**Background**

A teaching workshop runs evening courses on mechanics for school groups and club members. It needs a gyro-stabilised two-wheel robot: a small vehicle with its wheels in line that stands and drives upright because a spinning rotor holds it up. The workshop has plain machines, builds the robots itself and buys in what it can't make. It needs five a year.

**Goals**

- Stand and drive straight on a smooth table or hard floor, at 0.15 m/s or more. Steering isn't needed.
- Stay up after a finger tap of 2 N for 0.1 s, 100 mm above the table.
- Show how it works: the audience must see the rotor and its movements from both sides.
- Run for a 15-minute demonstration on one set of batteries.
- When the power goes, come to rest leaning no more than 20°, without falling flat.

**Constraints**

- It is stored in a box of 420 × 220 × 280 mm inside (length, width, height), leads included.
- Mass: 900 g at most, so that a child can lift it with one hand.
- The control supply is 7.4 V, from the workshop's protected lithium packs. AA cells are also in stock. No mains connection.
- One switch must cut all power. The operator's fingers must stay at least 30 mm from the rotor when working any control, and the drive must wait until the robot has been let go.
- Indoor use, by learners under supervision.
- Worn or broken parts must be replaceable with hand tools.
- Materials and bought parts should cost no more than 120 euros a robot, with no spending on tooling.

The designer's answer:

**What has to be held up**

1. **Loads.** The box allows 420 mm of length. A 335 mm wheelbase on 45 mm tyres takes 380 mm. At about 750 g the frame is top-heavy by an estimated 0.47 N m per radian, so a 5° lean needs 0.47 × 0.087 = 0.041 N m to hold it. The 2 N tap at a pivot 105 mm up gives 0.21 N m. I double that to 0.42 N m for suddenness.

2. **Precession instead of reaction torque.** A reaction wheel would need those 0.041 N m from its motor, and a small 370-size motor gives 0.02 N m at its peak. A gyroscope gives its momentum times its tipping rate, so the motor only keeps it spinning. I choose a rotor with an upright spin axis, in a gimbal that tips fore and aft.

3. **A rotor of seven optical discs.** Each is 120 mm across and 16 g. Inertia is 0.112 × (0.060² + 0.0075²) / 2 = 2.05 × 10⁻⁴ kg m². At 4,000 rpm (419 rad/s) that carries 0.086 N m s, so a 5° lean is held by tipping at 0.041 / 0.086 = 0.48 rad/s, or 27°/s. A steel disc of the same size and mass would be 1.3 mm thick and work as well, but it would have to be cut, bored and balanced. Discs come true, with a 15 mm bore, for very little, and the cost limit decides for them. Spinning stresses them to about 0.6 MPa.

**Two things that fall, and hold each other up**

4. **A top-heavy gimbal.** A rotor can't steady a top-heavy frame if its gimbal hangs like a pendulum; both must be unstable. The motor above the pivot and the discs below it roughly cancel (50 g × 35 mm against 112 g × 12 mm). A tall, light sprung peg on the motor's collar therefore lifts the gimbal's centre of mass an estimated 10.7 mm above the pivot: 0.264 kg × 9.81 × 0.0107 = 0.028 N m per radian. It clips on without tools. The pair then sways with a period of 2π × 0.086 / √(0.47 × 0.028) = 4.7 s.

5. **Damping from a trim weight.** Left alone, that sway grows. A servo linked to the gimbal would hold it instead of letting it precess. A 9 g servo on the frame swings a 29 g steel weight sideways instead, following a magnetic sensor that reads the gimbal's angle. With its arm it gives 6.6 mN m and shifts the whole centre of mass by 0.0066 / 7.3 N = 0.9 mm.

6. **Free pivots with padded stops.** Two 688 ball bearings carry acetal trunnions, each with 0.2 mm of float between a shoulder and a clip. Friction matters: an estimated 0.1 mN m leaves a dead band of 0.0001 / 0.028 rad = 0.2°. A crank on the far trunnion meets silicone pads at 30° each way.

**Keeping the motor's shaft out of it**

7. **A spindle of its own.** A 2 mm motor shaft shouldn't carry the gyroscopic moment. The rotor hangs on a 4 mm stainless spindle in two 684 bearings, 8.5 mm apart in a turned aluminium pad. The tap loads each with 0.42 / 0.0085 = 49 N. At the set screw's flat, the most stressed section, 420 N mm / 5.2 mm³ = 81 MPa. A square brass dog with play in the spindle's socket passes torque only. The top disc runs 3 mm below the trunnions.

8. **Spin-up.** At the motor's 0.02 N m peak, 0.086 / 0.02 gives at least 4 s. Running drag is an estimated 4 mN m, which is the motor's rating. That leaves no margin, so speed and motor heat must be measured over a full 15 minutes.

**A narrow spine and a level balance**

9. **Beam and fork.** A 12 × 12 × 1 mm aluminium tube is the spine. With all 7.3 N at mid-wheelbase it bends by 0.61 N m, about 6 MPa at the bolt holes. Two rails of the same tube hold the free wheel between them. Sleeves and packers keep the bolts from crushing the tubes.

10. **Drive.** Mounted straight on the axle, the 38 mm gearmotor would stick out sideways, about 28 mm off the wheel plane. Its 36 g would shift the centre of mass by 1.3 mm, more than the trim can correct. A 16:24 toothed belt lets it lie across the middle behind the wheel, and the axle runs in two 684 bearings of its own. The wheel turns at 130 × 16/24 = 87 rpm, or 0.20 m/s. Rolling needs about 5 mN m (7.3 N × 0.03 × 22.5 mm), against 50 mN m rated.

11. **Batteries set off by 14 to 18 mm.** They balance the drive and the sensor on the far side. Four AA cells feed the rotor through a resettable fuse. The 7.4 V pack feeds the drive, servo and logic. One two-pole switch cuts both.

12. **Skids.** A printed bow under the beam catches the robot at 12°. If it rocks on, skids on the rails stop it at about 17°.

13. **Leads.** The spin motor's pair passes through a clip over the far pivot, where the gimbal moves least, and stays slack. The 7.4 V pair runs along the beam and under the drive carrier in three clips.

**How five a year are made**

- Plates, crossbar, shelves and upright: laser-cut plywood, 4 or 6 mm. Flat outlines need no tooling.
- Corner, upright and switch brackets: aluminium sheet, laser-cut and folded, with the inner bend radius equal to the thickness.
- Beam and rails: sawn tube, drilled and reamed in a jig.
- Pad, hub, housings, spindle and sleeves: turned. Seats that must run true are cut in one chucking or from a collet.
- Drive carrier, pulleys, crank, cradle and peg: sintered nylon, for thin walls, teeth and posts.
- Skids, collar, tray, hood and red wheel hub: PETG filament. The trim arm is resin, for its fine spline.
- Bought: motors, servo, discs, bearings, tyres, belt, cells, switch, plugs and screws. One bearing size serves spindle and axle.

**Order of assembly**

1. Bolt the rails to the beam over their packers; add the skids and free wheel.
2. Build the drive in its carrier and bolt it on. Press each bearing so that no force crosses its balls.
3. Add the deck, controller, riser, cross member and belly skid.
4. Build the gimbal and rotor aside, close the side plates on it, and lower it on to the cross member.
5. Add the crank and sensor, and the upright with its servo and weight.
6. Add the shelf, switch, cradle and batteries, then the leads.
7. Clip on the peg. Set the sensor's zero with the gimbal level.

For service, releasable ties free the batteries, and with its leads unplugged and four screws out, the gimbal lifts off together with its side plates.

**Check against the brief**

- Length and height: met as drawn, 380 of 420 mm and 243 of 280 mm. Width: met as drawn, about 190 of 220 mm over the sensor's leads. The guard isn't in these sizes and must be drawn to fit the same box.
- Mass: met on paper. The groups add up to about 750 g, which leaves 150 g for the rotor's guard. To be weighed with it on.
- Standing and driving straight: to be tested, since it hangs on the estimated pivot friction.
- Speed: met, 0.20 m/s unloaded and 0.20 × (1 − 5/160) = 0.19 m/s rolling at 7.4 V, against 0.15 m/s.
- Tap: to be tested. An impulse of 0.021 N m s tips the gimbal by about 14° (0.021 / 0.086), inside its 30°.
- Rest after power loss: to be tested. By geometry it leans 12°, or about 17° if it rocks on.
- Fifteen minutes: to be tested. The 350 mAh pack allows a mean of 1.4 A, and the rotor takes 0.6 A × 0.25 h = 0.15 A h from the AA cells.
- 7.4 V supply and one switch for all power: met.
- Rotor in view: met from both sides, where a 40 mm plate stands before the 120 mm discs and leaves them open to its left and right.
- Fingers: met, more than 40 mm from the rim at the start button, even with the gimbal at its stop, and more at the switch, against 30 mm.
- Delayed start: to be tested. The 3 s wait lies in the controller's software, still to be written. I count it from the button's release, with the button kept down until the other hand has let go; counted from the press, it could end with the robot still held.
- Hand-tool repair: met, singly for screwed parts and by the unit for pressed ones. The bearings and the motor's dog need a press, so the workshop keeps a set of ready-pressed spares that screws hold, at some extra cost: the motor with its dog, the pad with its spindle, the drive carrier with its axle, and the side plates with their pivot bearings.
- Cost: not costed. Materials and bought parts, guard included, must be priced against the 120 euros before release. The discs, plywood, stock tube and shared bearing size serve it, and nothing needs a mould.

The rotor has no guard, so that it can be seen. Its rim runs at 25 m/s, and with no brake it coasts with 18 J after switch-off. Supervision alone can't cover that, so use by learners is missed: before any robot goes to them, it needs a clear guard on the frame that stays on while the rotor coasts. The trim weight swings less than 3 mm from the discs, so the guard must go round both, and the robot must be tested with it on. Three things have to be worked out first: a top that lets the motor and peg tip (the peg's end moves 138 mm × sin 30° = 69 mm each way) but keeps fingers off the discs, a way past the leads, and what the guard's weight does to the balance.

Trade-offs I accept:

- With three times the estimated pivot friction, a sway of about 1° may remain.
- The trim weight gives only 6.6 mN m, so large sways die out slowly. The robot leans against a steady side load, but one above about 0.52 rad × √(0.47 × 0.028) = 0.06 N m, put on at once, tips the gimbal to its stop and brings the robot down.

design.py (build123d, millimetres) builds the pieces and their assembly, and ends with product, the parts list, where each made piece names the folder of its shop programs. Its other words: bodies: what moves as one, the first standing still; joins: how the copies of a body hold; joints: a tree, each at 0 in the pose drawn; holds_by: the pair that keeps a setting, or hand, or load; stops: copies that meet at the end of a range; couples: gears, screws, belts and cables; rolls: how it runs on the floor; cables: drawn only; order: each copy with the way it comes from, and how far; show: about six seconds of the product at work; along: threaded on before the wire is fixed; yearly: how many are made in a year; spec: the ratings, loads, sizes and flows of such a product; drives: what moves each axis; balances: it walks, flies, swims or balances. Part 1 of 3:

FILE: design.py
"""Gyro-stabilised two-wheeler: a disc rotor in a free, top-heavy gimbal on a beam with two wheels in line, and a servo that swings a trim weight."""
from math import asin, atan2, cos, degrees, hypot, radians, sin

from build123d import *


# ---------------------------------------------------------------- axes
# x runs from the free axle to the driven one; both tyres stand on y = 0
WHEELBASE, WHEEL_D, TYRE_W = 335, 45, 13
AXLE_Z = WHEEL_D / 2
GIMBAL_X, GIMBAL_Z, GIMBAL_SWING = 202, 105, 30
TRIM_Z, TRIM_SWING = 63, 80

# ---------------------------------------------------------------- stock and holes
PLY, THICK_PLY, SHEET, THICK_SHEET = 4, 6, 1, 1.5
M3_CLEAR, M25_CLEAR, M2_CLEAR = 3.4, 2.9, 2.4
NYLON_PILOT, PILOT_22, PILOT_29 = 1.7, 1.9, 2.45  # for tapping screws: 2.2 in nylon, 2.2 in PETG, 2.9 in resin
LEAD_IN = 0.3
INSERT_D, INSERT_L, INSERT_SUNK = 4, 3, 0.4  # M3 heat-set insert
SEAT_PRESS, NYLON_PRESS, SHAFT_PRESS = 0.012, 0.04, 0.006  # on the diameter, at ball bearings; shoulders, clips and a pulley shut them in
PRINT_PLAY, WASHER_T, NUT_SLOT = 0.2, 0.5, 5.8

# ---------------------------------------------------------------- beam and fork
TUBE, TUBE_WALL, BEAM_Z = 12, 1, 21
BEAM_TOP, BEAM_BOTTOM = BEAM_Z + TUBE / 2, BEAM_Z - TUBE / 2
CRUSH_HOLE, CRUSH_D, CRUSH_BORE, CRUSH_L = 5, 4.9, 3.2, TUBE - TUBE_WALL  # sleeves that keep the bolts from crushing the tubes
BEAM_X = (51, 294)
RAIL_BOLTS = [60, 103]
PACKER_D, PACKER_T, PACKER_PILOT, PACKER_INTO_BEAM = 10, 4, 4.97, 5.9  # between beam and rails, in reamed holes
RAIL_X, RAIL_Y = (-11, 114), TUBE + PACKER_T
RAIL_IN, RAIL_OUT = RAIL_Y - TUBE / 2, RAIL_Y + TUBE / 2
CAP_HEAD, CAP_PLUG, CAP_BORE = 2, 5, 7.5
SKID_X, SKID_PITCH, SKID_FLANGE, SKID_T, SKID_W, SKID_TIP = 77, 14, 24, 3, 7.4, (21, -6)
SKID_SCREWS, SKID_PILOT = [SKID_X - SKID_PITCH / 2, SKID_X + SKID_PITCH / 2], 1.7
BELLY_W, BELLY_T, BELLY_TIP, BELLY_TIP_R, BELLY_LIP = 9, 5.5, (31, -6.5), 2.2, 2  # skid under the gimbal, from the beam's underside
BEAM_TIE_X, TIE_W, TIE_T = 110, 3.6, 1.2

# ---------------------------------------------------------------- gimbal frame
PLATE_W, PLATE_Y, PLATE_ABOVE, CROWN_D = 40, 63, 6, 21
PLATE_OUT = PLATE_Y + PLY
CROSS_Z = BEAM_TOP + THICK_PLY
CROSS_TOP = CROSS_Z + PLY
CROSS_PITCH, RISER_W, CROSS_WINDOW = 24, 16, ((-10, 10), (12, 33))
CROSS_BOLTS = [GIMBAL_X - CROSS_PITCH / 2, GIMBAL_X + CROSS_PITCH / 2]
BRACKET_W, BRACKET_LEG, BRACKET_HOLE, BRACKET_PITCH = 23, 17, 12, 14  # behind the plates
PLATE_TENON, TENON_PLAY = 16, 0.15  # lines up the two pivots
SENSOR_BOLTS, SPARE_HOLE = [(-14, -25), (14, -25)], (15, -18)  # from the pivot
PIVOT_BEARING = (8, 16, 5)  # 688: bore, outside, width
HOUSING_H, SPIGOT_D, HOUSING_BORE, RELIEF_D, RELIEF_H = 7, 14, 11, 13, 0.5
HOUSING_OUT = PLATE_OUT + HOUSING_H

# ---------------------------------------------------------------- gimbal
TRUNNION_D, TRUNNION_IN, TRUNNION_OUT = 10, 16, 86  # under the crossbar
JOURNAL_D, PIVOT_FLOAT = PIVOT_BEARING[0] - 0.03, 0.2  # the bearings slide on, between a shoulder and a clip
TRUNNION_SHOULDER = HOUSING_OUT - PIVOT_BEARING[2] - PIVOT_FLOAT
FLAT_Z, BAR_FLAT_END, CRANK_FLAT_Y = 3, 63, 76  # both flats lie this far above the pivot
CLIP_D, CLIP_T = 6, 0.7  # DIN 6799
BAR_W, BAR_L, BAR_SCREW_Y, BAR_DOWEL_Y, DOWEL_D = 27, 123, 21, 50, 2
DOWEL_L, DOWEL_DEPTH, DOWEL_PRESS = 12, 6.5, 0.05  # in blind holes, so that they can't drop on the rotor
BAR_Z = GIMBAL_Z + FLAT_Z
BAR_TOP = BAR_Z + THICK_PLY
COLLAR_D, COLLAR_FLOOR, COLLAR_H, MOTOR_PAD_D, MOTOR_PAD_T = 27, 7, 9, 26, 4
JAW_GROOVE = 0.8
MOTOR_D, MOTOR_L, MOTOR_PITCH, MOTOR_BOSS = 24.4, 30.8, 17, (6.4, 1.7)  # 370-size can, M3 holes 17 apart
SHAFT_D, SHAFT_L = 2, 10.5  # the 370's plain stock shaft
COLLAR_Z = BAR_TOP + MOTOR_PAD_T
MOTOR_Z = COLLAR_Z + COLLAR_FLOOR

# ---------------------------------------------------------------- rotor
DISC_D, DISC_BORE, DISC_T, DISCS, DISC_TOP = 120, 15, 1.2, 7, 97  # ECMA-267 optical disc
STACK = DISCS * DISC_T
FLANGE_D, FLANGE_T, NECK_D, NECK_H, HUB_BORE_L, HUB_SCREW_Z = 26, 2, 10, 7, 12.5, 4.3
RING_BOSS_D, RING_BOSS_H = 5.5, 0.5  # hub and spindle bear on the inner rings only
HUB_H = NECK_H + RING_BOSS_H
HUB_SPIGOT_D, HUB_SPIGOT_L, STUB_D, STUB_END, STUB_RELIEF = 14.95, 9, 6, 20.5, (4.6, 2)
ROTOR_WASHER_T, WASHER_RECESS, STUB_PITCH, STUB_CLEAR = 3.5, 1.6, 1, 6.4  # the recess leaves 1 mm to clamp thin discs

# ---------------------------------------------------------------- rotor's spindle, from the underside of its lower bearing
SPINDLE_Z = DISC_TOP + HUB_H
SPINDLE_BEARING, BEARING_SPAN = (4, 9, 4), 8.5  # 684
BARREL_SEAT_D, BARREL_BORE, PAD_REGISTER = 11, 7.6, 2  # the motor pad's barrel holds both bearings, and stands in the crossbar
BARREL_D = BARREL_SEAT_D - 0.1
COLLAR_BORE = BARREL_D + PRINT_PLAY
SPINDLE_D, SPINDLE_TIP, SPINDLE_SLIP = SPINDLE_BEARING[0], -11, 0.015
SPINDLE_SHOULDER = BEARING_SPAN + SPINDLE_BEARING[2]
SPINDLE_HEAD_D, SPINDLE_TOP = 8.4, 18
SPINDLE_FLAT, SPINDLE_FLAT_Z = 1.5, (HUB_SCREW_Z - HUB_H - 1.7, HUB_SCREW_Z - HUB_H + 1.7)
DOG_AF, DOG_L, DOG_PRESS, DOG_GAP = 4, 3, 0.02, 0.2  # square on the motor's shaft, just off its boss
SOCKET_AF, SOCKET_DEPTH, SHAFT_ROOM = 4.5, 3.2, (2.6, 9)
SOCKET_PILOT = (4.6, 4.2)  # deeper than the square, for the broach's chips

# ---------------------------------------------------------------- peg, from its hinge: (outward, up)
PEG_Z, PEG_TURN, PEG_W, PEG_CHEEK, PEG_WEB, KNUCKLE_R = 193, -27, 32, 2, 1.6, 5
PEG_BACK = [(23, 50), (19.5, 27), (16.5, 7), (15, -8), (16, -19), (20, -28), (23.5, -39), (24.5, -49), (22.5, -61), (18.5, -74)]
PEG_MOUTH = [(2.5, -27.5), (7, -31), (12.5, -37), (16, -45), (17, -52), (15.5, -62), (13, -69), (12.5, -74)]
PEG_FRONT = [(18, 50), (5, 7), (1.5, 4), (0.4, -5), (0.4, -14), (1.5, -20), (4, -23)]
PEG_JAW_WEB = [(4, -8), (5, -18), (6.5, -25), (9, -30), (14, -35.5), (18, -44.5), (19, -52), (17.5, -62), (15.6, -69), (15.4, -74)]
PEG_SLIT, PEG_SLIT_TOP = 2.2, 23
PEG_OPEN = 4  # degrees that each half rocks before its tongue lands in the other's keeper
TONGUE_T, TONGUE_X, TONGUE_Z, TONGUE_SOLE, TONGUE_HEEL = 2.4, 12, (-7, 4), -2, 7
KEEPER_X, KEEPER_FLOOR, KEEPER_LIP, KEEPER_PLAY = (8, TONGUE_X), 4, 4, 0.3
RING_WIRE, RING_R, RING_Y, RING_Z, RING_SLOPE, RING_PRELOAD = 1.6, 25.5, 6.6, -11, 45, 27
RING_BEND = RING_LEG = 2 * RING_WIRE
RING_GRIP = 0.2  # the hooks are drawn this far into their seats
HOOK = (RING_R * sin(radians(RING_SLOPE)) - (RING_BEND + RING_LEG) * cos(radians(RING_SLOPE)),
        RING_Z - RING_R * cos(radians(RING_SLOPE)) - (RING_BEND + RING_LEG) * sin(radians(RING_SLOPE)))

# ---------------------------------------------------------------- 9 g servo, from its output and the underside of its lugs
SERVO_L, SERVO_W, SERVO_BELOW, SERVO_LUG, SERVO_TOP, SERVO_BOSS = 22.5, 12, 15.9, 2.5, 6.8, 10.8
SERVO_MID, SERVO_PITCH, SERVO_PLAY = (SERVO_L - SERVO_W) / 2, 28, 0.4
SERVO_HOLES = [SERVO_MID - SERVO_PITCH / 2, SERVO_MID + SERVO_PITCH / 2]
SPLINE_D, SPLINE_ROOT, SPLINE_TEETH, SPLINE_TOP = 4.8, 4.3, 20, 14
HORN_HUB_D, HORN_FOOT, HORN_SEAT = 8, 11.2, 16
SERVO_SEAMS, SEAM = [-11.5, -2], 0.3  # between base, body and gear cover

# ---------------------------------------------------------------- gimbal's stops and angle sensor
CRANK_HUB_D, CRANK_IN, CRANK_END, CRANK_SCREW_Y, FINGER_T, MAGNET = 14, 76.5, 90, 83, 3.5, (6, 3)
POSTS, POST_D, PAD_D, PAD_Y, PAD_L, FINGER_W, FINGER_L = [(16, -5), (16, 5)], 5.6, 8, 75.5, 5.5, 5.5, 18
FINGER_ANGLE = degrees(atan2(POSTS[1][1], POSTS[1][0]) + asin((PAD_D + FINGER_W) / 2 / hypot(*POSTS[1]))) + GIMBAL_SWING
SENSOR_FOOT, SENSOR_Y, SENSOR_T, SENSOR_X, SENSOR_H = 3.2, 93.4, 1, (-8, 20), 18
SENSOR_PADS = [(10, pole * 2.54) for pole in (-1, 0, 1)]

# ---------------------------------------------------------------- trim servo and weight
UPRIGHT_X, UPRIGHT_W, UPRIGHT_TOP = 103, 40, 80
UPRIGHT_LEGS, UPRIGHT_HOLE, UPRIGHT_PITCH = (14, 13), 8.5, 26
UPRIGHT_BOLT_X = UPRIGHT_X - UPRIGHT_HOLE
LUG_SPACER = (2.2, 4, 4)
TRIM_X = UPRIGHT_X + PLY + LUG_SPACER[2]
WEIGHT_AF, WEIGHT_H, WEIGHT_AT, WEIGHT_LIFT, WEIGHT_BORE = 19, 19, 16, 11, (7, 6)
WEIGHT_POCKET = (16, 10)  # underneath, for the arm, so that the mass lies far out
TRIM_SEAT, TRIM_ARM_END, TRIM_PILOT_L = WEIGHT_LIFT + WEIGHT_POCKET[1], 2 * WEIGHT_AT - HORN_FOOT, 8

# ---------------------------------------------------------------- batteries and switch
SHELF_X, SHELF_W, SHELF_Y = 50, 30, (-56, 23)
SHELF_TOP, SHELF_WINDOW = BEAM_TOP + PLY, ((-10, 10), (-9, 9))
PACK_X, PACK_Y, PACK_Z = 62, -18, 63  # set off to the near side, so that the centre of mass lies over the tyres
BOX_L, BOX_W, BOX_H, BOX_LID, BOX_R = 64, 70, 24, 4, 3
CELL_D, CELL_L, CELL_PITCH, CELL_Z = 14.3, 50.3, 16, 12.6  # IEC R6 (AA)
CELL_BAY = 14.7
CELL_YS = [(k - 1.5) * CELL_PITCH for k in range(4)]
LIPO = (26, 54, 8)
LIPO_Y = PACK_Y + 4
CRADLE_TOP, CRADLE_BOTTOM, CRADLE_H, CRADLE_WALL, PIER = 63, 55.4, 13, 1, (22, 9, 4)
CRADLE_WINDOW, CRADLE_WINDOW_YS = (52, 21), [-18, 21]
GUSSET_L, GUSSET_T = 16, 1.2  # behind the skirts, where the ties pull
BOX_LUG, BOX_LUG_PITCH = (6, 1.5), 44  # four lugs keep the box from moving sideways
NEAR_TIE_Y, FAR_TIE_Y = PACK_Y - 31, -9  # the far one passes beside the trim servo
SWITCH_Y, SWITCH_Z, SWITCH_PLATE_W, SWITCH_PLATE_TOP, SWITCH_BUSH = -48, 38.2, 14, 44.5, 6  # M6 toggle bush
SWITCH_BODY, SWITCH_LUGS, SWITCH_LUG_L, SWITCH_THROW = (13, 10, 11), (4, 2.4), 4, 24

# ---------------------------------------------------------------- controller
DECK_X, DECK_Y, DECK_BOLTS = (248, 284), (-27, 64), [256, 272]
DECK_WINDOW = ((-12, 11), (8, 37))  # under the tray
BOARD_X, BOARD_Y, BOARD_Z, BOARD_L, BOARD_W, BOARD_T = 267, 14, 47, 34, 56, 1.6
BOARD_TOP = BOARD_Z + BOARD_T
HOOD_SCREWS, BOARD_SCREWS = [(12.5, -24), (12.5, -1)], [(-12.5, 24), (12.5, 24)]  # from the board's middle
TRAY_WALL, TRAY_FLOOR, TRAY_BOSS_D, TRAY_SEAT = 1.2, 1.2, 6.4, 4
TRAY_WINDOW, TRAY_WINDOW_Y, TRAY_NOTCH, TRAY_NOTCH_Y = (17, 28), 6, 16, 11.5
HOOD_X, HOOD_Y, HOOD_H, HOOD_EAR = (-13.5, 9), (-27, 3), 15, 2
XH2, PH2, PH3 = (7.4, 5.8, 9.8, 2.5), (5.9, 4.5, 8, 2), (7.9, 4.5, 8, 2)  # JST headers with their plugs: length, width, height, pitch
SOCKETS = {  # place, header, and the nets of its pins from the left
    "battery": ((8, 9.5), XH2, ["BATT", "GND"]), "motor": ((-8, 9.5), PH2, ["M2", "M1"]),
    "trim": ((-10, 17), PH3, ["GND", "+5V", "TRIM"]), "button": ((0, 17), PH3, ["GND", None, "BUTTON"]), "sensor": ((10, 17), PH3, ["GND", "+5V", "ANGLE"])}

# ---------------------------------------------------------------- start button, at the deck's far end; the finger comes from the right
BUTTON_X, BUTTON_Y, BUTTON_Z = 280, 54, 54
BUTTON_BUSH, BUTTON_BUSH_L, BUTTON_BODY, BUTTON_CAP, BUTTON_STROKE = 7, 3, (9.5, 10), (4, 5), 1.5  # M7 bush
BUTTON_LUGS, BUTTON_LUG_L = 2.5, 4
STAND_W, STAND_T, STAND_FOOT, STAND_RIB, STAND_BOSS, STAND_SCREWS = 15, 2.5, 23, (1.2, 14), (5.5, 7), [260, 271]

# ---------------------------------------------------------------- wheel drive, behind the red wheel
BELT_SPAN, BELT_SLOPE, BELT_PITCH, BELT_W, BELT_BACK = 44.9, 38, 2, 4, 0.6  # GT2, 130 long
MOTOR_TEETH, AXLE_TEETH, PITCH_LINE, GROOVE_D, GROOVE_DEPTH = 16, 24, 0.254, 1.15, 0.76
DRIVE_X, DRIVE_Z = WHEELBASE - BELT_SPAN * cos(radians(BELT_SLOPE)), AXLE_Z + BELT_SPAN * sin(radians(BELT_SLOPE))
DRIVE_Y, CARRIER_IN, CARRIER_OUT = 24, 9, 29
GEARHEAD_D, GEARHEAD_L, GEARHEAD_PITCH, CAN = 20.5, 13, 15, (15.4, 20, 25)
CARRIER_X, CARRIER_FOOT, CARRIER_BOLTS, CARRIER_BOSS_D = 261, 8, [266, 283], 15
TENSION_SLOT, GEARHEAD_SUNK = 1.2, 2.6
WHEEL_BEARING = (4, 9, 4)  # 684
AXLE_D, AXLE_FLAT, AXLE_COLLAR_D, AXLE_END, AXLE_TIP, AXLE_RELIEF = 4, 1.5, 5.5, 41, -12.5, (2.2, 1.5)
PULLEY_BOSS, PULLEY_FLANGE, PULLEY_W, PULLEY_HUB, PULLEY_HUB_D = 0.5, 1, 4.6, 6.9, 12
PULLEY_SCREW = PULLEY_BOSS + 2 * PULLEY_FLANGE + PULLEY_W + 3

# ---------------------------------------------------------------- wheels
DRIVE_RIM_D, FREE_RIM_D, RIM_LIP, TYRE_STRETCH = 32, 21, 1.5, 0.04
TYRE_CROWN, TYRE_R = 9, 3  # radii of tread and shoulder: the tyre rolls freely as the robot leans
SLEEVE_D, FREE_BORE, SPACER_D, WHEEL_FLOAT = 4.94, 5, 8, 0.25
SPACER_L = RAIL_IN - TYRE_W / 2 - WHEEL_FLOAT

# ---------------------------------------------------------------- in-line plugs: where each starts, and the way it points
PLUG_L = 24
PLUGS = {"pack": ((17, -3, 130), (-8, -22, 1)), "switch": ((57, -63, 88), (10, -2, -26)), "rotor": ((104, 56, 93), (23, 6, 6)),
         "supply": ((329, 16, 67), (-24, 0, -1))}
SENSOR_PLUG = ((298, -12, 87), (-3, -12, -20))
FUSE, FUSE_SIZE = ((31, 1, 41), (0, -1, 0)), (7.5, 3.5, 12)
LEAD_CLIP, CLIP_WINDOW = (8, 8, 1), (4.4, 2.4)
CLIPS = [((GIMBAL_X, 56, BAR_TOP), 0), ((GIMBAL_X, 39, CROSS_TOP), 0),  # place, and turn about x
         ((140, TUBE / 2, BEAM_Z), -90), ((235, TUBE / 2, BEAM_Z), -90), ((275, TUBE / 2 + CARRIER_FOOT / 2, BEAM_BOTTOM), 180)]
WHITE_PLUG, WHITE_PLUG_L = ((280, -24, 54), (-1, 0, 1)), 10
WHITE_PLUG_SIZE = (WHITE_PLUG_L, 10, 6)

ON_FLOOR = (Align.CENTER, Align.CENTER, Align.MIN)
CUT = Mode.SUBTRACT
DOWN, NEAR, FAR, RIGHT, LEFT = Rot(180, 0, 0), Rot(90, 0, 0), Rot(-90, 0, 0), Rot(0, 90, 0), Rot(0, -90, 0)


# ================================================================ features
def across(y):
    """The sketch plane at y, seen from the near side; a negative extrusion goes to the far side."""
    return Plane.XZ.offset(-y)


def between(x, y, mode=Mode.ADD):
    """A rectangle from its two spans."""
    with Locations((sum(x) / 2, sum(y) / 2)):
        Rectangle(x[1] - x[0], y[1] - y[0], mode=mode)


def drill(d, start, way, depth):
    with Locations(Plane(start, z_dir=way)):
        Cylinder(d / 2, depth, align=ON_FLOOR, mode=CUT)


def lead_in(d, start, way, inner_r=None):
    """A chamfer at a bore's mouth; with inner_r it runs on to a flat or to a spline's teeth."""
    depth = LEAD_IN + (d / 2 - inner_r if inner_r else 0)
    with Locations(Plane(start, z_dir=way)):
        Cone(d / 2 + LEAD_IN, d / 2 + LEAD_IN - depth, depth, align=ON_FLOOR, mode=CUT)


def insert_seat(on_axis, way, hub_d):
    """A radial seat for a heat-set insert, and the set screw's way on to the bore."""
    drill(M3_CLEAR, on_axis, way, hub_d)
    drill(INSERT_D, Vector(on_axis) + Vector(way) * (hub_d / 2 - INSERT_SUNK - INSERT_L), way, hub_d)


def half_section(points):
    """A half section of (radius, z) corners, to revolve about z."""
    with BuildSketch(Plane.XZ) as section:
        Polygon(*points, align=None)
    return section.sketch


def d_section(plane, d, flat):
    """A round with one flat, on the sketch's +y side."""
    with BuildSketch(plane) as section:
        Circle(d / 2)
        with Locations((0, flat + d / 2)):
            Rectangle(d, d, mode=CUT)
    return section.sketch


def spline_section(z, play=0.0):
    """The 20-tooth, 4.8 mm output spline of a 9 g servo."""
    with BuildSketch(Plane.XY.offset(z)) as section:
        radii = [(SPLINE_D + play) / 2, (SPLINE_ROOT + play) / 2] * SPLINE_TEETH
        Polygon(*[Vector(r, 0).rotate(Axis.Z, k * 180 / SPLINE_TEETH) for k, r in enumerate(radii)], align=None)
    return section.sketch


def angle_section(t, foot, leg, width):
    """An angle bent at a radius of its thickness: the heel at the origin, the foot along +x, the leg along +z."""
    with BuildSketch(Plane.XZ.offset(-width / 2)) as section:
        Polygon((0, 0), (foot, 0), (foot, t), (t, t), (t, leg), (0, leg), align=None)
        fillet(section.vertices().sort_by_distance((t, t, 0))[0], t)
        fillet(section.vertices().sort_by_distance((0, 0, 0))[0], 2 * t)
    return section.sketch


def bent_wire(d, start, heading, toward, moves):
    """Wire that is fed (length), turned (angle) and bent (angle, radius)."""
    at, heading, toward, path = Vector(start), Vector(heading), Vector(toward), []
    first = Plane(at, z_dir=heading)
    for move, *size in moves:
        if move == "FEED":
            path.append(Edge.make_line(at, at + heading * size[0]))
        elif move == "TURN":
            toward = toward.rotate(Axis((0, 0, 0), heading), size[0])
        else:
            centre, about = at + toward * size[1], Axis((0, 0, 0), heading.cross(toward))
            path.append(Edge.make_three_point_arc(*(centre - toward.rotate(about, size[0] * k / 2) * size[1] for k in range(3))))
            heading, toward = heading.rotate(about, size[0]), toward.rotate(about, size[0])
        at = path[-1] @ 1
    with BuildPart() as wire:
        with BuildSketch(first):
            Circle(d / 2)
        sweep(path=Wire(path))
    return wire.part


# ================================================================ beam and fork
# Holes across are (x, height over the tube's middle, the side from which a crush sleeve goes in); upright ones take theirs from above.
BEAM_ACROSS, BEAM_UPRIGHT = [(x, 0, 0) for x in RAIL_BOLTS] + [(x, 0, 1) for x in CARRIER_BOLTS], CROSS_BOLTS + DECK_BOLTS
RAIL_ACROSS = {side: [(0, AXLE_Z - BEAM_Z, side), *((x, 0, 0) for x in RAIL_BOLTS)] for side in (-1, 1)}
RAIL_UPRIGHT = [SHELF_X, UPRIGHT_BOLT_X]
# Holes in one wall are (x, side): reamed seats for the packers, and pilots for the skids' screws.
BEAM_HOLES = (BEAM_ACROSS, BEAM_UPRIGHT, [(x, side) for x in RAIL_BOLTS for side in (-1, 1)], [])
RAIL_HOLES = {side: (RAIL_ACROSS[side], RAIL_UPRIGHT, [(x, -side) for x in RAIL_BOLTS], [(x, side) for x in SKID_SCREWS]) for side in (-1, 1)}


def drilled_tube(ends, holes_across, holes_upright, seats, pilots):
    with BuildPart() as tube:
        with BuildSketch(Plane.YZ.offset(ends[0])):
            Rectangle(TUBE, TUBE)
            Rectangle(TUBE - 2 * TUBE_WALL, TUBE - 2 * TUBE_WALL, mode=CUT)
        extrude(amount=ends[1] - ends[0])
        with Locations(*[Pos(x, 0, z) * NEAR for x, z, _ in holes_across], *[Pos(x, 0, 0) for x in holes_upright]):
            Hole(M3_CLEAR / 2)
        for start, way in [((x, 0, z), (0, side, 0)) for x, z, side in holes_across if side] + [((x, 0, 0), (0, 0, 1)) for x in holes_upright]:
            drill(CRUSH_HOLE, start, way, TUBE)
        for d, holes in ((CRUSH_HOLE, seats), (SKID_PILOT, pilots)):
            for x, side in holes:
                drill(d, (x, 0, 0), (0, side, 0), TUBE)
    return tube.part


def make_beam():
    return drilled_tube(BEAM_X, *BEAM_HOLES)


def make_near_fork_rail():
    return drilled_tube(RAIL_X, *RAIL_HOLES[-1])


def make_far_fork_rail():
    return drilled_tube(RAIL_X, *RAIL_HOLES[1])


def make_crush_sleeve():
    """The chamfered end goes in first."""
    with BuildPart() as sleeve:
        add(ring(CRUSH_BORE, CRUSH_D, CRUSH_L))
        chamfer(sleeve.edges().group_by(Axis.Z)[0].sort_by(SortBy.RADIUS)[-1], LEAD_IN)
    return sleeve.part


def plywood(x, y, holes, thickness=PLY, cutouts=()):
    """A rectangular plate with M3 clearance holes; cutouts are pairs of spans."""
    with BuildPart() as plate:
        with BuildSketch():
            between(x, y)
            for spans in cutouts:
                between(*spans, CUT)
        extrude(amount=thickness)
        with Locations(*holes):
            Hole(M3_CLEAR / 2)
    return plate.part


def make_rail_packer():
    """A collar with two pilots, which dowel a rail to the beam and keep the bolt from crushing either. z = 0 lies on the beam."""
    bore, pilot, c, top = CRUSH_BORE / 2, PACKER_PILOT / 2, LEAD_IN, PACKER_T + CRUSH_L
    with BuildPart() as packer:
        revolve(half_section([(bore, -PACKER_INTO_BEAM), (pilot - c, -PACKER_INTO_BEAM), (pilot, c - PACKER_INTO_BEAM), (pilot, 0), (PACKER_D / 2, 0),
                              (PACKER_D / 2, PACKER_T), (pilot, PACKER_T), (pilot, top - c), (pilot - c, top), (bore, top)]), Axis.Z)
    return packer.part


def make_rail_cap():
    """Its ribs are drawn as a plain plug"""
    size = TUBE - 2 * TUBE_WALL + 0.08
    with BuildPart() as plug:
        Box(TUBE, TUBE, CAP_HEAD, align=ON_FLOOR)
        chamfer(plug.edges().group_by(Axis.Z)[-1], 0.5)
        with BuildSketch():
            RectangleRounded(size, size, 1)
        extrude(amount=-CAP_PLUG)
        chamfer(plug.edges().group_by(Axis.Z)[0], LEAD_IN)
        drill(CAP_BORE, (0, 0, -CAP_PLUG), (0, 0, 1), CAP_PLUG)
    return plug.part


def make_skid():
    """Stops the robot at about 17 degrees of lean, should it rock over the belly skid."""
    with BuildPart() as skid:
        with BuildSketch(Plane.XZ):
            RectangleRounded(SKID_FLANGE, TUBE, 2)
        extrude(amount=SKID_T)
        with BuildSketch(Plane.YZ):
            SlotCenterPoint((-SKID_TIP[0] / 2, SKID_TIP[1] / 2 + 0.5), (-SKID_TIP[0], SKID_TIP[1]), SKID_W)
            with Locations((TUBE / 2, 0)):
                Rectangle(TUBE, TUBE, mode=CUT)
        extrude(amount=SKID_W / 2, both=True)
        with Locations(*[Pos(x - SKID_X, 0, 0) * NEAR for x in SKID_SCREWS]):
            Hole(M2_CLEAR / 2)
    return skid.part


def make_belly_skid():
    """A bow under the centre of mass that catches the robot at 12 degrees of lean when the rotor stops. Two lips square it on the beam, and a slot holds its nut."""
    (y, z), r, inside = BELLY_TIP, BELLY_TIP_R, (TUBE + PRINT_PLAY) / 2
    root = inside + BELLY_LIP
    with BuildPart() as skid:
        with BuildSketch(Plane.YZ):
            Polygon((0, 0), (0, -BELLY_T), (root, -BELLY_T), (y - r, z - r / 2), (y, z + r), (root, 0), (root, BELLY_LIP),
                    (inside + LEAD_IN, BELLY_LIP), (inside, BELLY_LIP - LEAD_IN), (inside, 0), align=None)
            with Locations(BELLY_TIP):
                Circle(r)
            with Locations((y - r, z)):
                Rectangle(r, r)
            mirror(about=Plane.YZ)
            between((-NUT_SLOT / 2, NUT_SLOT / 2), (-BELLY_T, -SKID_T), CUT)
        extrude(amount=BELLY_W / 2, both=True)
        Hole(M3_CLEAR / 2)
    return skid.part


# ================================================================ gimbal frame
BRACKET_XS = [-BRACKET_PITCH / 2, BRACKET_PITCH / 2]
PLATE_SCREW_Z = CROSS_TOP + BRACKET_HOLE - GIMBAL_Z


def make_riser():
    return plywood((-PLATE_W / 2, PLATE_W / 2), (-RISER_W / 2, RISER_W / 2), [(x - GIMBAL_X, 0) for x in CROSS_BOLTS], THICK_PLY)


def make_cross_member():
    feet = [(0, side * (PLATE_Y - BRACKET_HOLE)) for side in (-1, 1)]
    windows = [(CROSS_WINDOW[0], sorted(side * y for y in CROSS_WINDOW[1])) for side in (-1, 1)]
    half = (PLATE_TENON + TENON_PLAY) / 2
    notches = [((-half, half), ends) for ends in ((-PLATE_OUT, -PLATE_Y), (PLATE_Y, PLATE_OUT))]
    return plywood((-PLATE_W / 2, PLATE_W / 2), (-PLATE_OUT, PLATE_OUT), [(x - GIMBAL_X, 0) for x in CROSS_BOLTS] + feet, cutouts=notches + windows)


def make_side_plate():
    """The origin is the pivot."""
    with BuildPart() as plate:
        with BuildSketch() as outline:
            between((-PLATE_W / 2, PLATE_W / 2), (CROSS_TOP - GIMBAL_Z, PLATE_ABOVE))
            between((-PLATE_TENON / 2, PLATE_TENON / 2), (CROSS_Z - GIMBAL_Z, 0))
            chamfer(outline.vertices().group_by(Axis.Y)[0], 2 * LEAD_IN)
            Circle(CROWN_D / 2)
        extrude(amount=PLY)
        Hole(SPIGOT_D / 2)
        with Locations(*SENSOR_BOLTS, SPARE_HOLE, *[(x, PLATE_SCREW_Z) for x in BRACKET_XS]):
            Hole(M3_CLEAR / 2)
    return plate.part


def sheet_angle(t, foot, leg, width, foot_holes, leg_holes, leg_hole_d=M3_CLEAR):
    """Holes are (from the heel, across)."""
    with BuildPart() as angle:
        extrude(angle_section(t, foot, leg, width), amount=width, dir=(0, -1, 0))
        for x, y in foot_holes:
            drill(M3_CLEAR, (x, y, 0), (0, 0, 1), t)
        for z, y in leg_holes:
            drill(leg_hole_d, (0, y, z), (1, 0, 0), t)
    return angle.part


CORNER_BRACKET = (THICK_SHEET, BRACKET_LEG, BRACKET_LEG, BRACKET_W, [(BRACKET_HOLE, 0)], [(BRACKET_HOLE, y) for y in BRACKET_XS])
UPRIGHT_BRACKET = (SHEET, *UPRIGHT_LEGS, UPRIGHT_W, [(UPRIGHT_HOLE, s * RAIL_Y) for s in (-1, 1)], [(UPRIGHT_HOLE, s * UPRIGHT_PITCH / 2) for s in (-1, 1)])
SWITCH_BRACKET = (SHEET, -SWITCH_Y - RAIL_Y + PIER[1] / 2, SWITCH_PLATE_TOP - SHELF_TOP, SWITCH_PLATE_W, [(-SWITCH_Y - RAIL_Y, 0)], [(SWITCH_Z - SHELF_TOP, 0)], SWITCH_BUSH + 0.2)


def make_corner_bracket():
    return sheet_angle(*CORNER_BRACKET)


def make_upright_bracket():
    return sheet_angle(*UPRIGHT_BRACKET)


def make_switch_bracket():
    return sheet_angle(*SWITCH_BRACKET)


HOUSING_SPIGOT_D, HOUSING_SEAT = SPIGOT_D - 0.1, HOUSING_H - PIVOT_BEARING[2]


def make_bearing_housing():
    """Seats a 688 bearing; the relief behind it clears the inner ring."""
    seat, r, c = (PIVOT_BEARING[1] - SEAT_PRESS) / 2, CROWN_D / 2, LEAD_IN
    with BuildPart() as housing:
        revolve(half_section([(HOUSING_BORE / 2, -PLY), (HOUSING_SPIGOT_D / 2 - c, -PLY), (HOUSING_SPIGOT_D / 2, c - PLY), (HOUSING_SPIGOT_D / 2, 0),
                              (r, 0), (r, HOUSING_H - 2 * c), (r - 2 * c, HOUSING_H), (seat + c, HOUSING_H), (seat, HOUSING_H - c), (seat, HOUSING_SEAT),
                              (RELIEF_D / 2, HOUSING_SEAT), (RELIEF_D / 2, HOUSING_SEAT - RELIEF_H), (HOUSING_BORE / 2, HOUSING_SEAT - RELIEF_H)]), Axis.Z)
    return housing.part


# ================================================================ gimbal
CLIP_GROOVE = CLIP_T + 0.05


def make_trunnion():
    """Along z, measured from the spin axis; the flats face +y."""
    body, journal, c = TRUNNION_D / 2, JOURNAL_D / 2, LEAD_IN
    with BuildPart() as trunnion:
        revolve(half_section([(0, TRUNNION_IN), (body, TRUNNION_IN), (body, TRUNNION_SHOULDER), (journal, TRUNNION_SHOULDER), (journal, HOUSING_OUT),
                              (CLIP_D / 2, HOUSING_OUT), (CLIP_D / 2, HOUSING_OUT + CLIP_GROOVE), (journal, HOUSING_OUT + CLIP_GROOVE),
                              (journal, TRUNNION_OUT - 2 * c), (journal - 2 * c, TRUNNION_OUT), (0, TRUNNION_OUT)]), Axis.Z)
        with BuildSketch(Plane.YZ):
            between((FLAT_Z, body), (TRUNNION_IN, BAR_FLAT_END))
            between((FLAT_Z, body), (CRANK_FLAT_Y, TRUNNION_OUT))
        extrude(amount=body, both=True, mode=CUT)
        drill(3, (0, body, BAR_SCREW_Y), (0, -1, 0), TRUNNION_D)
        drill(DOWEL_D - DOWEL_PRESS, (0, FLAT_Z, BAR_DOWEL_Y), (0, -1, 0), DOWEL_DEPTH)
    return trunnion.part


def make_crossbar():
    with BuildPart() as bar:
        Box(BAR_W, BAR_L, THICK_PLY, align=ON_FLOOR)
        Hole(BARREL_SEAT_D / 2)
        with GridLocations(0, MOTOR_PITCH, 1, 2):
            Hole(M3_CLEAR / 2)
        with GridLocations(0, 2 * BAR_SCREW_Y, 1, 2):
            Hole(M3_CLEAR / 2)
        with GridLocations(0, 2 * BAR_DOWEL_Y, 1, 2):
            Hole(DOWEL_D / 2 - DOWEL_PRESS)  # wood gives twice as much
    return bar.part


PAD_FACE = BAR_TOP - SPINDLE_Z
BARREL_TOP = PAD_FACE + MOTOR_PAD_T + PAD_REGISTER


def make_motor_pad():
    """Its barrel passes through the crossbar and seats the spindle's two bearings; its register centres the collar. z = 0 is the barrel's lower end."""
    seat, barrel, bore, c = (SPINDLE_BEARING[1] - SEAT_PRESS) / 2, BARREL_D / 2, BARREL_BORE / 2, LEAD_IN
    width, top = SPINDLE_BEARING[2], PAD_FACE + MOTOR_PAD_T
    with BuildPart() as pad:
        revolve(half_section([(seat + c, 0), (barrel - c, 0), (barrel, c), (barrel, PAD_FACE), (MOTOR_PAD_D / 2, PAD_FACE), (MOTOR_PAD_D / 2, top), (barrel, top),
                              (barrel, BARREL_TOP - c), (barrel - c, BARREL_TOP), (seat + c, BARREL_TOP), (seat, BARREL_TOP - c), (seat, BEARING_SPAN),
                              (bore, BEARING_SPAN), (bore, width), (seat, width), (seat, c)]), Axis.Z)
        with GridLocations(0, MOTOR_PITCH, 1, 2):
            Hole(M3_CLEAR / 2)
    return pad.part


def collar_outside(height):
    r, low = COLLAR_D / 2, PEG_Z + PEG_BACK[-1][1] - COLLAR_Z
    return [(r, 0), (r, low), (r - JAW_GROOVE, low), (r - JAW_GROOVE, low + JAW_GROOVE), (r, low + 2 * JAW_GROOVE), (r, height)]


def make_collar():
    """Centres the motor's can and stands it off the crossbar; the peg's jaws sit in its groove."""
    seat = MOTOR_D / 2 + 0.1
    with BuildPart() as collar:
        revolve(half_section([(COLLAR_BORE / 2, 0), *collar_outside(COLLAR_H), (seat + LEAD_IN, COLLAR_H), (seat, COLLAR_H - LEAD_IN),
                              (seat, COLLAR_FLOOR), (COLLAR_BORE / 2, COLLAR_FLOOR)]), Axis.Z)
        with GridLocations(0, MOTOR_PITCH, 1, 2):
            Hole(M3_CLEAR / 2)
    return collar.part


def make_spin_motor():
    r, boss, nose = MOTOR_D / 2, MOTOR_BOSS[0] / 2, -MOTOR_BOSS[1]
    with BuildPart() as can:
        revolve(half_section([(SHAFT_D / 2 + 0.02, nose), (boss, nose), (boss, 0), (r - 0.8, 0), (r, 0.8), (r, MOTOR_L - 2.4), (r - 0.3, MOTOR_L - 2.2),
                              (r - 0.3, MOTOR_L), (3.5, MOTOR_L), (3.5, MOTOR_L + 2), (0, MOTOR_L + 2), (0, MOTOR_L), (SHAFT_D / 2 + 0.02, MOTOR_L)]), Axis.Z)
        for side in (-1, 1):
            drill(3, (0, side * MOTOR_PITCH / 2, 0), (0, 0, 1), 4.5)
            with Locations((0, side * r, 20.5)):  # brush vent
                Box(11, 8, 3.5, mode=CUT)
            with Locations((0, side * r, 10.5)):  # magnet stake
                Box(6, 2.4, 3, mode=CUT)
        with Locations(Rot(0, 0, PEG_TURN)), Locations((-3, 7, MOTOR_L), (3, 7, MOTOR_L)):  # solder tags
            Box(2, 0.5, 3.5, align=ON_FLOOR)
    return can.part


def make_spin_shaft():
    with BuildPart() as shaft:
        with Locations((0, 0, -SHAFT_L)):
            Cylinder(SHAFT_D / 2, SHAFT_L + MOTOR_L, align=ON_FLOOR)
    return shaft.part


# ================================================================ rotor
def make_drive_dog():
    """Pressed on the motor's shaft. It lies with play in the spindle's socket, so the motor passes torque and nothing else."""
    with BuildPart() as dog:
        Box(DOG_AF, DOG_AF, DOG_L, align=ON_FLOOR)
        Hole((SHAFT_D - DOG_PRESS) / 2)
        lead_in(SHAFT_D - DOG_PRESS, (0, 0, DOG_L), (0, 0, -1))
    return dog.part


def make_spindle():
    """Takes the rotor's weight and its gyroscopic moment into two ball bearings, and hangs from the upper one by its head.
    0.42 N m, a 2 N tap at the pivot, stresses it to 80 MPa and lifts the rim by 0.8 mm of the 3 mm under the trunnions.
    The flat faces +y and is closed at both ends, so the hub's set screw catches on it even when slack."""
    slip, press, boss, head, c = (SPINDLE_D - SPINDLE_SLIP) / 2, (SPINDLE_D + SHAFT_PRESS) / 2, RING_BOSS_D / 2, SPINDLE_HEAD_D / 2, LEAD_IN
    under = SPINDLE_SHOULDER + RING_BOSS_H
    with BuildPart() as spindle:
        revolve(half_section([(0, SPINDLE_TIP), (slip - c, SPINDLE_TIP), (slip, SPINDLE_TIP + c), (slip, 0), (press, c), (press, SPINDLE_SHOULDER), (boss, SPINDLE_SHOULDER),
                              (boss, under), (head, under), (head, SPINDLE_TOP - c), (head - c, SPINDLE_TOP), (0, SPINDLE_TOP)]), Axis.Z)
        with BuildSketch(Plane.XY.offset(SPINDLE_TOP)):
            Rectangle(SOCKET_AF, SOCKET_AF)
        extrude(amount=-SOCKET_DEPTH, mode=CUT)
        for d, depth in (SOCKET_PILOT, SHAFT_ROOM):
            drill(d, (0, 0, SPINDLE_TOP), (0, 0, -1), depth)
        with BuildSketch(Plane.YZ):
            between((SPINDLE_FLAT, press), SPINDLE_FLAT_Z)
        extrude(amount=press, both=True, mode=CUT)
    return spindle.part


def make_rotor_hub():
    """z = 0 lies on the top disc; the spigot fits the discs' 15 mm centre hole. Pushed home, its boss meets the lower bearing, which sets the rotor's height."""
    spigot, stub, neck, boss, c = HUB_SPIGOT_D / 2, STUB_D / 2, NECK_D / 2, RING_BOSS_D / 2, LEAD_IN
    relief_r, relief_end = STUB_RELIEF[0] / 2, -HUB_SPIGOT_L - STUB_RELIEF[1]
    with BuildPart() as hub:
        revolve(half_section([(0, -STUB_END), (stub - 0.8, -STUB_END), (stub, 0.8 - STUB_END), (stub, relief_end), (relief_r, relief_end), (relief_r, -HUB_SPIGOT_L),
                              (spigot - c, -HUB_SPIGOT_L), (spigot, c - HUB_SPIGOT_L), (spigot, 0), (FLANGE_D / 2, 0), (FLANGE_D / 2, FLANGE_T),
                              (neck, FLANGE_T), (neck, NECK_H - c), (neck - c, NECK_H), (boss, NECK_H), (boss, HUB_H), (0, HUB_H)]), Axis.Z)
        drill(SPINDLE_D, (0, 0, HUB_H), (0, 0, -1), HUB_BORE_L)
        lead_in(SPINDLE_D, (0, 0, HUB_H), (0, 0, -1))
        drill(3, (0, 0, HUB_SCREW_Z), (1, 0, 0), neck)
    return hub.part


def ring(bore, outside, height):
    with BuildPart() as part:
        with BuildSketch():
            Circle(outside / 2)
            Circle(bore / 2, mode=CUT)
        extrude(amount=height)
    return part.part


def make_rotor_washer():
    """Centred on the hub's spigot, which stands through the discs into its recess."""
    with BuildPart() as washer:
        Cylinder(FLANGE_D / 2, ROTOR_WASHER_T, align=ON_FLOOR)
        with Locations((0, 0, ROTOR_WASHER_T)):
            CounterBoreHole(STUB_CLEAR / 2, DISC_BORE / 2, WASHER_RECESS)
    return washer.part


def make_disc():
    with BuildPart() as disc:
        add(ring(DISC_BORE, DISC_D, DISC_T))
        with BuildSketch(Plane.XY.offset(DISC_T)):  # moat round the clamping area
            Circle(19)
            Circle(17.5, mode=CUT)
        extrude(amount=-0.3, mode=CUT)
    return disc.part


# ================================================================ peg
def make_peg_half():
    """Two cheeks, a web on the back of the handle and one in the mouth of the jaw. The knuckle of one half rocks in the socket of the other.
    Behind the socket a tongue reaches into the other half's keeper, which holds the knuckles in sideways and ends the opening before the rings take a set."""
    inner, (low, high) = PEG_W / 2 - PEG_CHEEK, TONGUE_Z
    slot = PRINT_PLAY + TONGUE_T + KEEPER_PLAY
    with BuildSketch(Plane.XZ) as cheek:
        with BuildLine():
            Spline(*PEG_BACK)
            Line(PEG_BACK[-1], PEG_MOUTH[-1])
            Spline(*PEG_MOUTH)
            Polyline(PEG_BACK[0], *PEG_FRONT, PEG_MOUTH[0])
        make_face()
    with BuildSketch(Plane.XZ) as hollow:
        with BuildLine():
            handle = Spline(*[(x - PEG_WEB, z) for x, z in PEG_BACK[:4]])
            jaw = Spline(*PEG_JAW_WEB)
            Polyline(handle @ 0, (-KNUCKLE_R, PEG_BACK[0][1]), (-KNUCKLE_R, PEG_JAW_WEB[0][1]), jaw @ 0)
            Polyline(handle @ 1, (PEG_W, PEG_BACK[3][1]), (PEG_W, PEG_JAW_WEB[-1][1]), jaw @ 1)
        make_face()
        with Locations((PEG_W / 2, -4.5)):  # window under the handle's web
            Rectangle(PEG_W, 9)
        with Locations((0, PEG_BACK[0][1]), (PEG_BACK[-1][0], PEG_BACK[-1][1])):  # end walls
            Rectangle(2 * PEG_W, 2 * PEG_WEB, mode=CUT)
        with Locations((HOOK[0] - 3, HOOK[1])):  # rib that seats the rings
            Rectangle(6, 5.6, mode=CUT)
        with Locations(Pos(HOOK[0] + RING_GRIP, HOOK[1]) * Rot(0, 0, RING_SLOPE)), Locations((RING_LEG / 2, 0)):
            SlotCenterToCenter(RING_LEG, RING_WIRE)
    with BuildPart() as half:
        extrude(cheek.sketch, amount=PEG_W / 2, both=True)
        extrude(hollow.sketch, amount=inner, both=True, mode=CUT)
        with BuildSketch(across(inner)):  # the tongue's root
            between((PEG_FRONT[2][0], TONGUE_X), TONGUE_Z)
        extrude(amount=PRINT_PLAY)
        with BuildSketch(across(inner - PRINT_PLAY)):
            Polygon((TONGUE_X, low), (TONGUE_X, high), (-TONGUE_HEEL, high), (-TONGUE_X, 0), (-TONGUE_X, TONGUE_SOLE), (-TONGUE_HEEL, TONGUE_SOLE), (0, low), align=None)
        extrude(amount=TONGUE_T)
        for y, top, width in ((-inner, TONGUE_SOLE, slot), (slot - inner, TONGUE_SOLE + KEEPER_LIP, PEG_WEB)):  # the keeper's floor and lip
            with BuildSketch(across(y)), Locations(Rot(0, 0, -2 * PEG_OPEN)):
                between(KEEPER_X, (TONGUE_SOLE - KEEPER_FLOOR, top))
            extrude(amount=-width)
        drill(2 * KNUCKLE_R + 0.1, (0, inner - PRINT_PLAY, 0), (0, 1, 0), PEG_CHEEK + PRINT_PLAY)
        with BuildSketch(across(-inner)):
            Circle(KNUCKLE_R)
            RegularPolygon(2.6, 3, mode=CUT)
        extrude(amount=PEG_CHEEK)
        with Locations(*[(PEG_BACK[2][0], side * RING_Y, 0) for side in (-1, 1)]):
            Box(10, PEG_SLIT, PEG_SLIT_TOP, align=ON_FLOOR, mode=CUT)
        with Locations((0, 0, COLLAR_Z - PEG_Z)):  # the bite on the collar leaves a tooth for its groove
            add(revolve(half_section([(0, 0), *collar_outside(COLLAR_H + 2), (0, COLLAR_H + 2)]), Axis.Z, mode=Mode.PRIVATE), mode=CUT)
    return half.part


RING_START = ((HOOK[0], RING_BEND + RING_LEG, HOOK[1]), (0, -1, 0), (cos(radians(RING_SLOPE)), 0, sin(radians(RING_SLOPE))))
RING_MOVES = [("FEED", RING_LEG), ("BEND", 90, RING_BEND), ("FEED", RING_LEG), ("TURN", 90), ("BEND", 360 - 2 * RING_SLOPE, RING_R),
              ("FEED", RING_LEG), ("TURN", -90), ("BEND", 90, RING_BEND), ("FEED", RING_LEG)]


def make_peg_ring():
    """An open spring ring whose hooks press the jaws shut with 7 N."""
    return bent_wire(RING_WIRE, *RING_START, RING_MOVES)


# ================================================================ servo, stops and sensor
def make_servo_case():
    with BuildPart() as case:
        with BuildSketch(Plane.XY.offset(-SERVO_BELOW)), Locations((SERVO_MID, 0)):
            RectangleRounded(SERVO_L, SERVO_W, 0.8)
        extrude(amount=SERVO_BELOW + SERVO_TOP)
        for z in SERVO_SEAMS:
            with BuildSketch(Plane.XY.offset(z)), Locations((SERVO_MID, 0)):
                Rectangle(SERVO_L, SERVO_W)
                RectangleRounded(SERVO_L - 2 * SEAM, SERVO_W - 2 * SEAM, 0.6, mode=CUT)
            extrude(amount=SEAM, mode=CUT)
        with BuildSketch(Plane.XY.offset(-SERVO_BELOW)), Locations((SERVO_MID, 0)), GridLocations(SERVO_L - 4, SERVO_W - 4, 2, 2):  # case screws
            Circle(1.4)
            Circle(1.1, mode=CUT)
            Rectangle(1.4, SEAM)
            Rectangle(SEAM, 1.4)
        extrude(amount=0.6, mode=CUT)
        with BuildSketch():
            with Locations((SERVO_MID, 0)):
                RectangleRounded(SERVO_PITCH + 4.4, SERVO_W, 0.8)
            with Locations(*[(x, 0) for x in SERVO_HOLES]):
                Circle(M2_CLEAR / 2, mode=CUT)
        extrude(amount=SERVO_LUG)
        with BuildSketch(Plane.XY.offset(SERVO_TOP)):
            Circle(SERVO_W / 2 - 0.2)
            with Locations((SERVO_W / 2, 0)):
                Circle(2.7)
        extrude(amount=SERVO_BOSS - SERVO_TOP)
        drill(SPLINE_D + 0.06, (0, 0, SERVO_LUG), (0, 0, 1), SERVO_BOSS)
    return case.part


def make_servo_output():
    with BuildPart() as output:
        with Locations((0, 0, SERVO_LUG)):
            Cylinder(SPLINE_D / 2, HORN_FOOT - SERVO_LUG, align=ON_FLOOR)
        extrude(spline_section(HORN_FOOT), amount=SPLINE_TOP - HORN_FOOT, dir=(0, 0, 1))
        drill(2, (0, 0, SPLINE_TOP), (0, 0, -1), 5.5)
    return output.part

def make_crank():
    """On the far trunnion: two stop fingers, and the sensor's magnet in its end. Between the stops nothing touches it, so the gimbal precesses freely."""
    bore, flat = PIVOT_BEARING[0] + PRINT_PLAY, FLAT_Z + PRINT_PLAY / 2
    with BuildPart() as crank:
        with BuildSketch(across(CRANK_IN)):
            Circle(CRANK_HUB_D / 2)
        extrude(amount=CRANK_IN - CRANK_END)
        with BuildSketch(across(CRANK_IN)), PolarLocations(FINGER_L / 2, 2, -FINGER_ANGLE, 4 * FINGER_ANGLE):
            RectangleRounded(FINGER_L, FINGER_W, 0.8)
        extrude(amount=-FINGER_T)
        extrude(d_section(across(CRANK_IN), bore, flat), amount=TRUNNION_OUT - CRANK_IN, dir=(0, 1, 0), mode=CUT)
        lead_in(bore, (0, CRANK_IN, 0), (0, 1, 0), flat)
        drill(MAGNET[0] + PRINT_PLAY, (0, CRANK_END, 0), (0, -1, 0), MAGNET[1])
        lead_in(MAGNET[0] + PRINT_PLAY, (0, CRANK_END, 0), (0, -1, 0))
        insert_seat((0, CRANK_SCREW_Y, 0), (0, 0, 1), CRANK_HUB_D)
    return crank.part


def make_sensor_bracket():
    """Its two posts carry the sensor board and the gimbal's padded stops. The origin is the pivot, on the far plate's outside."""
    (left, low), right, edge = SENSOR_BOLTS[0], POSTS[0][0], PAD_D / 2 + 0.4
    with BuildPart() as bracket:
        with BuildSketch(across(0)) as foot:
            between((left - edge, right + edge), (low - edge, low + edge))
            between((right - edge, right + edge), (low, POSTS[1][1] + edge))
            fillet(foot.vertices(), 3)
            with Locations(*SENSOR_BOLTS):
                Circle(M3_CLEAR / 2, mode=CUT)
        extrude(amount=-SENSOR_FOOT)
        for d, top in ((PAD_D, PAD_Y), (POST_D, SENSOR_Y)):
            with BuildSketch(across(0)), Locations(*POSTS):
                Circle(d / 2)
            extrude(amount=PLATE_OUT - top)
        for x, z in POSTS:
            drill(NYLON_PILOT, (x, SENSOR_Y - PLATE_OUT, z), (0, -1, 0), 7)
    return bracket.part


def make_stop_pad():
    return ring(POST_D, PAD_D, PAD_L)


def make_sensor_board():
    """A magnetic angle sensor lies at the origin, facing the crank's magnet."""
    with BuildPart() as board:
        with BuildSketch() as outline:
            between(SENSOR_X, (-SENSOR_H / 2, SENSOR_H / 2))
            fillet(outline.vertices(), 2)
        extrude(amount=SENSOR_T)
        with Locations(*POSTS):
            Hole(M2_CLEAR / 2)
    return board.part


# ================================================================ trim
def make_upright():
    """x is across the robot, y is the height over the beam."""
    servo = TRIM_Z - BEAM_TOP
    with BuildPart() as upright:
        with BuildSketch() as outline:
            between((-UPRIGHT_W / 2, UPRIGHT_W / 2), (0, UPRIGHT_TOP - BEAM_TOP))
            fillet(outline.vertices().group_by(Axis.Y)[-1], 4)
            with Locations((0, servo - SERVO_MID)):
                Rectangle(SERVO_W + SERVO_PLAY, SERVO_L + SERVO_PLAY, mode=CUT)
        extrude(amount=PLY)
        with Locations(*[(s * UPRIGHT_PITCH / 2, UPRIGHT_HOLE) for s in (-1, 1)]):
            Hole(M3_CLEAR / 2)
        with Locations(*[(0, servo - z) for z in SERVO_HOLES]):
            Hole(1.1)
    return upright.part


def make_trim_arm():
    """In the servo's frame, where -x is up."""
    with BuildPart() as arm:
        with BuildSketch(Plane.XY.offset(HORN_FOOT)):
            Circle(HORN_HUB_D / 2)
            between((-TRIM_SEAT, 0), (-HORN_HUB_D / 2, HORN_HUB_D / 2))
        extrude(amount=TRIM_ARM_END - HORN_FOOT)
        extrude(spline_section(HORN_FOOT, 0.06), amount=SPLINE_TOP - HORN_FOOT, dir=(0, 0, 1), mode=CUT)
        lead_in(SPLINE_D, (0, 0, HORN_FOOT), (0, 0, 1), SPLINE_ROOT / 2)
        drill(M2_CLEAR, (0, 0, SPLINE_TOP), (0, 0, 1), HORN_SEAT - SPLINE_TOP)
        drill(4.6, (0, 0, HORN_SEAT), (0, 0, 1), TRIM_ARM_END)
        drill(PILOT_29, (-TRIM_SEAT, 0, WEIGHT_AT), (1, 0, 0), TRIM_PILOT_L)
    return arm.part


def make_trim_weight():
    """29 g at 22.5 mm: with its arm, at full swing, it gives 6.6 mN m and moves the robot's centre of mass by 0.9 mm."""
    with BuildPart() as weight:
        with BuildSketch():
            RegularPolygon(WEIGHT_AF / 2, 6, major_radius=False)
        extrude(amount=WEIGHT_H)
        with Locations((0, 0, WEIGHT_H)):
            CounterBoreHole(M3_CLEAR / 2, WEIGHT_BORE[0] / 2, WEIGHT_BORE[1])
        drill(WEIGHT_POCKET[0], (0, 0, 0), (0, 0, 1), WEIGHT_POCKET[1])
    return weight.part


# ================================================================ batteries and switch
def make_battery_shelf():
    return plywood((-SHELF_W / 2, SHELF_W / 2), SHELF_Y, [(0, -RAIL_Y), (0, RAIL_Y)], cutouts=[SHELF_WINDOW])


def make_cradle():
    """A skirted table on two hollow piers; the origin is the middle of its top."""
    foot, w = SHELF_TOP - PACK_Z, CRADLE_WALL
    lugs = BOX_W + 2 * PRINT_PLAY + w
    piers = [(SHELF_X - PACK_X, side * RAIL_Y - PACK_Y) for side in (-1, 1)]
    with BuildPart() as cradle:
        with BuildSketch(across(-lugs / 2 - w / 2)):
            Polygon((-CRADLE_TOP / 2, 0), (-CRADLE_BOTTOM / 2, -CRADLE_H), (CRADLE_BOTTOM / 2, -CRADLE_H), (CRADLE_TOP / 2, 0), align=None)
        extrude(amount=lugs / 2 + piers[1][1] + PIER[1] / 2 + 2.5 * w, dir=(0, 1, 0))
        offset(amount=-w, openings=cradle.faces().sort_by(Axis.Z)[0], kind=Kind.INTERSECTION)
        for y in (NEAR_TIE_Y, FAR_TIE_Y):
            with BuildSketch(across(y - PACK_Y)):
                Polygon((CRADLE_TOP / 2 - GUSSET_L, -w), (CRADLE_BOTTOM / 2 - w, -CRADLE_H), (CRADLE_BOTTOM / 2 - w / 2, -CRADLE_H), (CRADLE_TOP / 2 - w, -w), align=None)
                mirror(about=Plane.YZ)
            extrude(amount=GUSSET_T / 2, both=True)
        with GridLocations(BOX_LUG_PITCH, lugs, 2, 2):
            Box(BOX_LUG[0], w, BOX_LUG[1], align=ON_FLOOR)
        with BuildSketch(), Locations(*[(0, y) for y in CRADLE_WINDOW_YS]):
            RectangleRounded(*CRADLE_WINDOW, 3)
        extrude(amount=-w, mode=CUT)
        with BuildSketch(), Locations(*piers):
            SlotOverall(*PIER[:2])
        extrude(amount=foot)
        with BuildSketch(), Locations(*piers):
            SlotOverall(PIER[0] - 2 * w, PIER[1] - 2 * w)
        extrude(amount=foot + PIER[2], mode=CUT)
        with Locations(*piers):
            Hole(M3_CLEAR / 2)
        with Locations((*piers[0], foot)):  # keys the switch bracket
            Box(SWITCH_PLATE_W + 0.4, PIER[1], SHEET, align=ON_FLOOR, mode=CUT)
    return cradle.part


def make_battery_box():
    rim = BOX_H - BOX_LID
    with BuildPart() as box:
        Box(BOX_L, BOX_W, rim, align=ON_FLOOR)
        fillet(box.edges().filter_by(Axis.Y).group_by(Axis.Z)[0], BOX_R)
        with BuildSketch(Plane.YZ), Locations(*[(y, CELL_Z + CELL_D / 2) for y in CELL_YS]):
            SlotCenterToCenter(CELL_D, CELL_BAY, rotation=90)
        extrude(amount=BOX_L / 2 - 3, both=True, mode=CUT)
        for side in (-1, 1):  # contacts
            with BuildSketch(Plane.YZ.offset(side * CELL_L / 2)), Locations(*[(y, CELL_Z) for y in CELL_YS]):
                Circle(3)
            extrude(amount=side * 4)
    return box.part


def make_battery_lid():
    with BuildPart() as lid:
        Box(BOX_L, BOX_W, BOX_LID, align=ON_FLOOR)
        fillet(lid.edges().filter_by(Axis.Y).group_by(Axis.Z)[-1], BOX_R)
    return lid.part


def make_cell():
    with BuildPart() as cell:
        revolve(half_section([(0, 0), (6.75, 0), (CELL_D / 2, 0.5), (CELL_D / 2, 48.6), (6.75, 49.1), (2.55, 49.1), (2.55, CELL_L), (0, CELL_L)]), Axis.Z)
    return cell.part


def make_lipo():
    with BuildPart() as pack:
        Box(*LIPO, align=ON_FLOOR)
        fillet(pack.edges(), 2)
    return pack.part
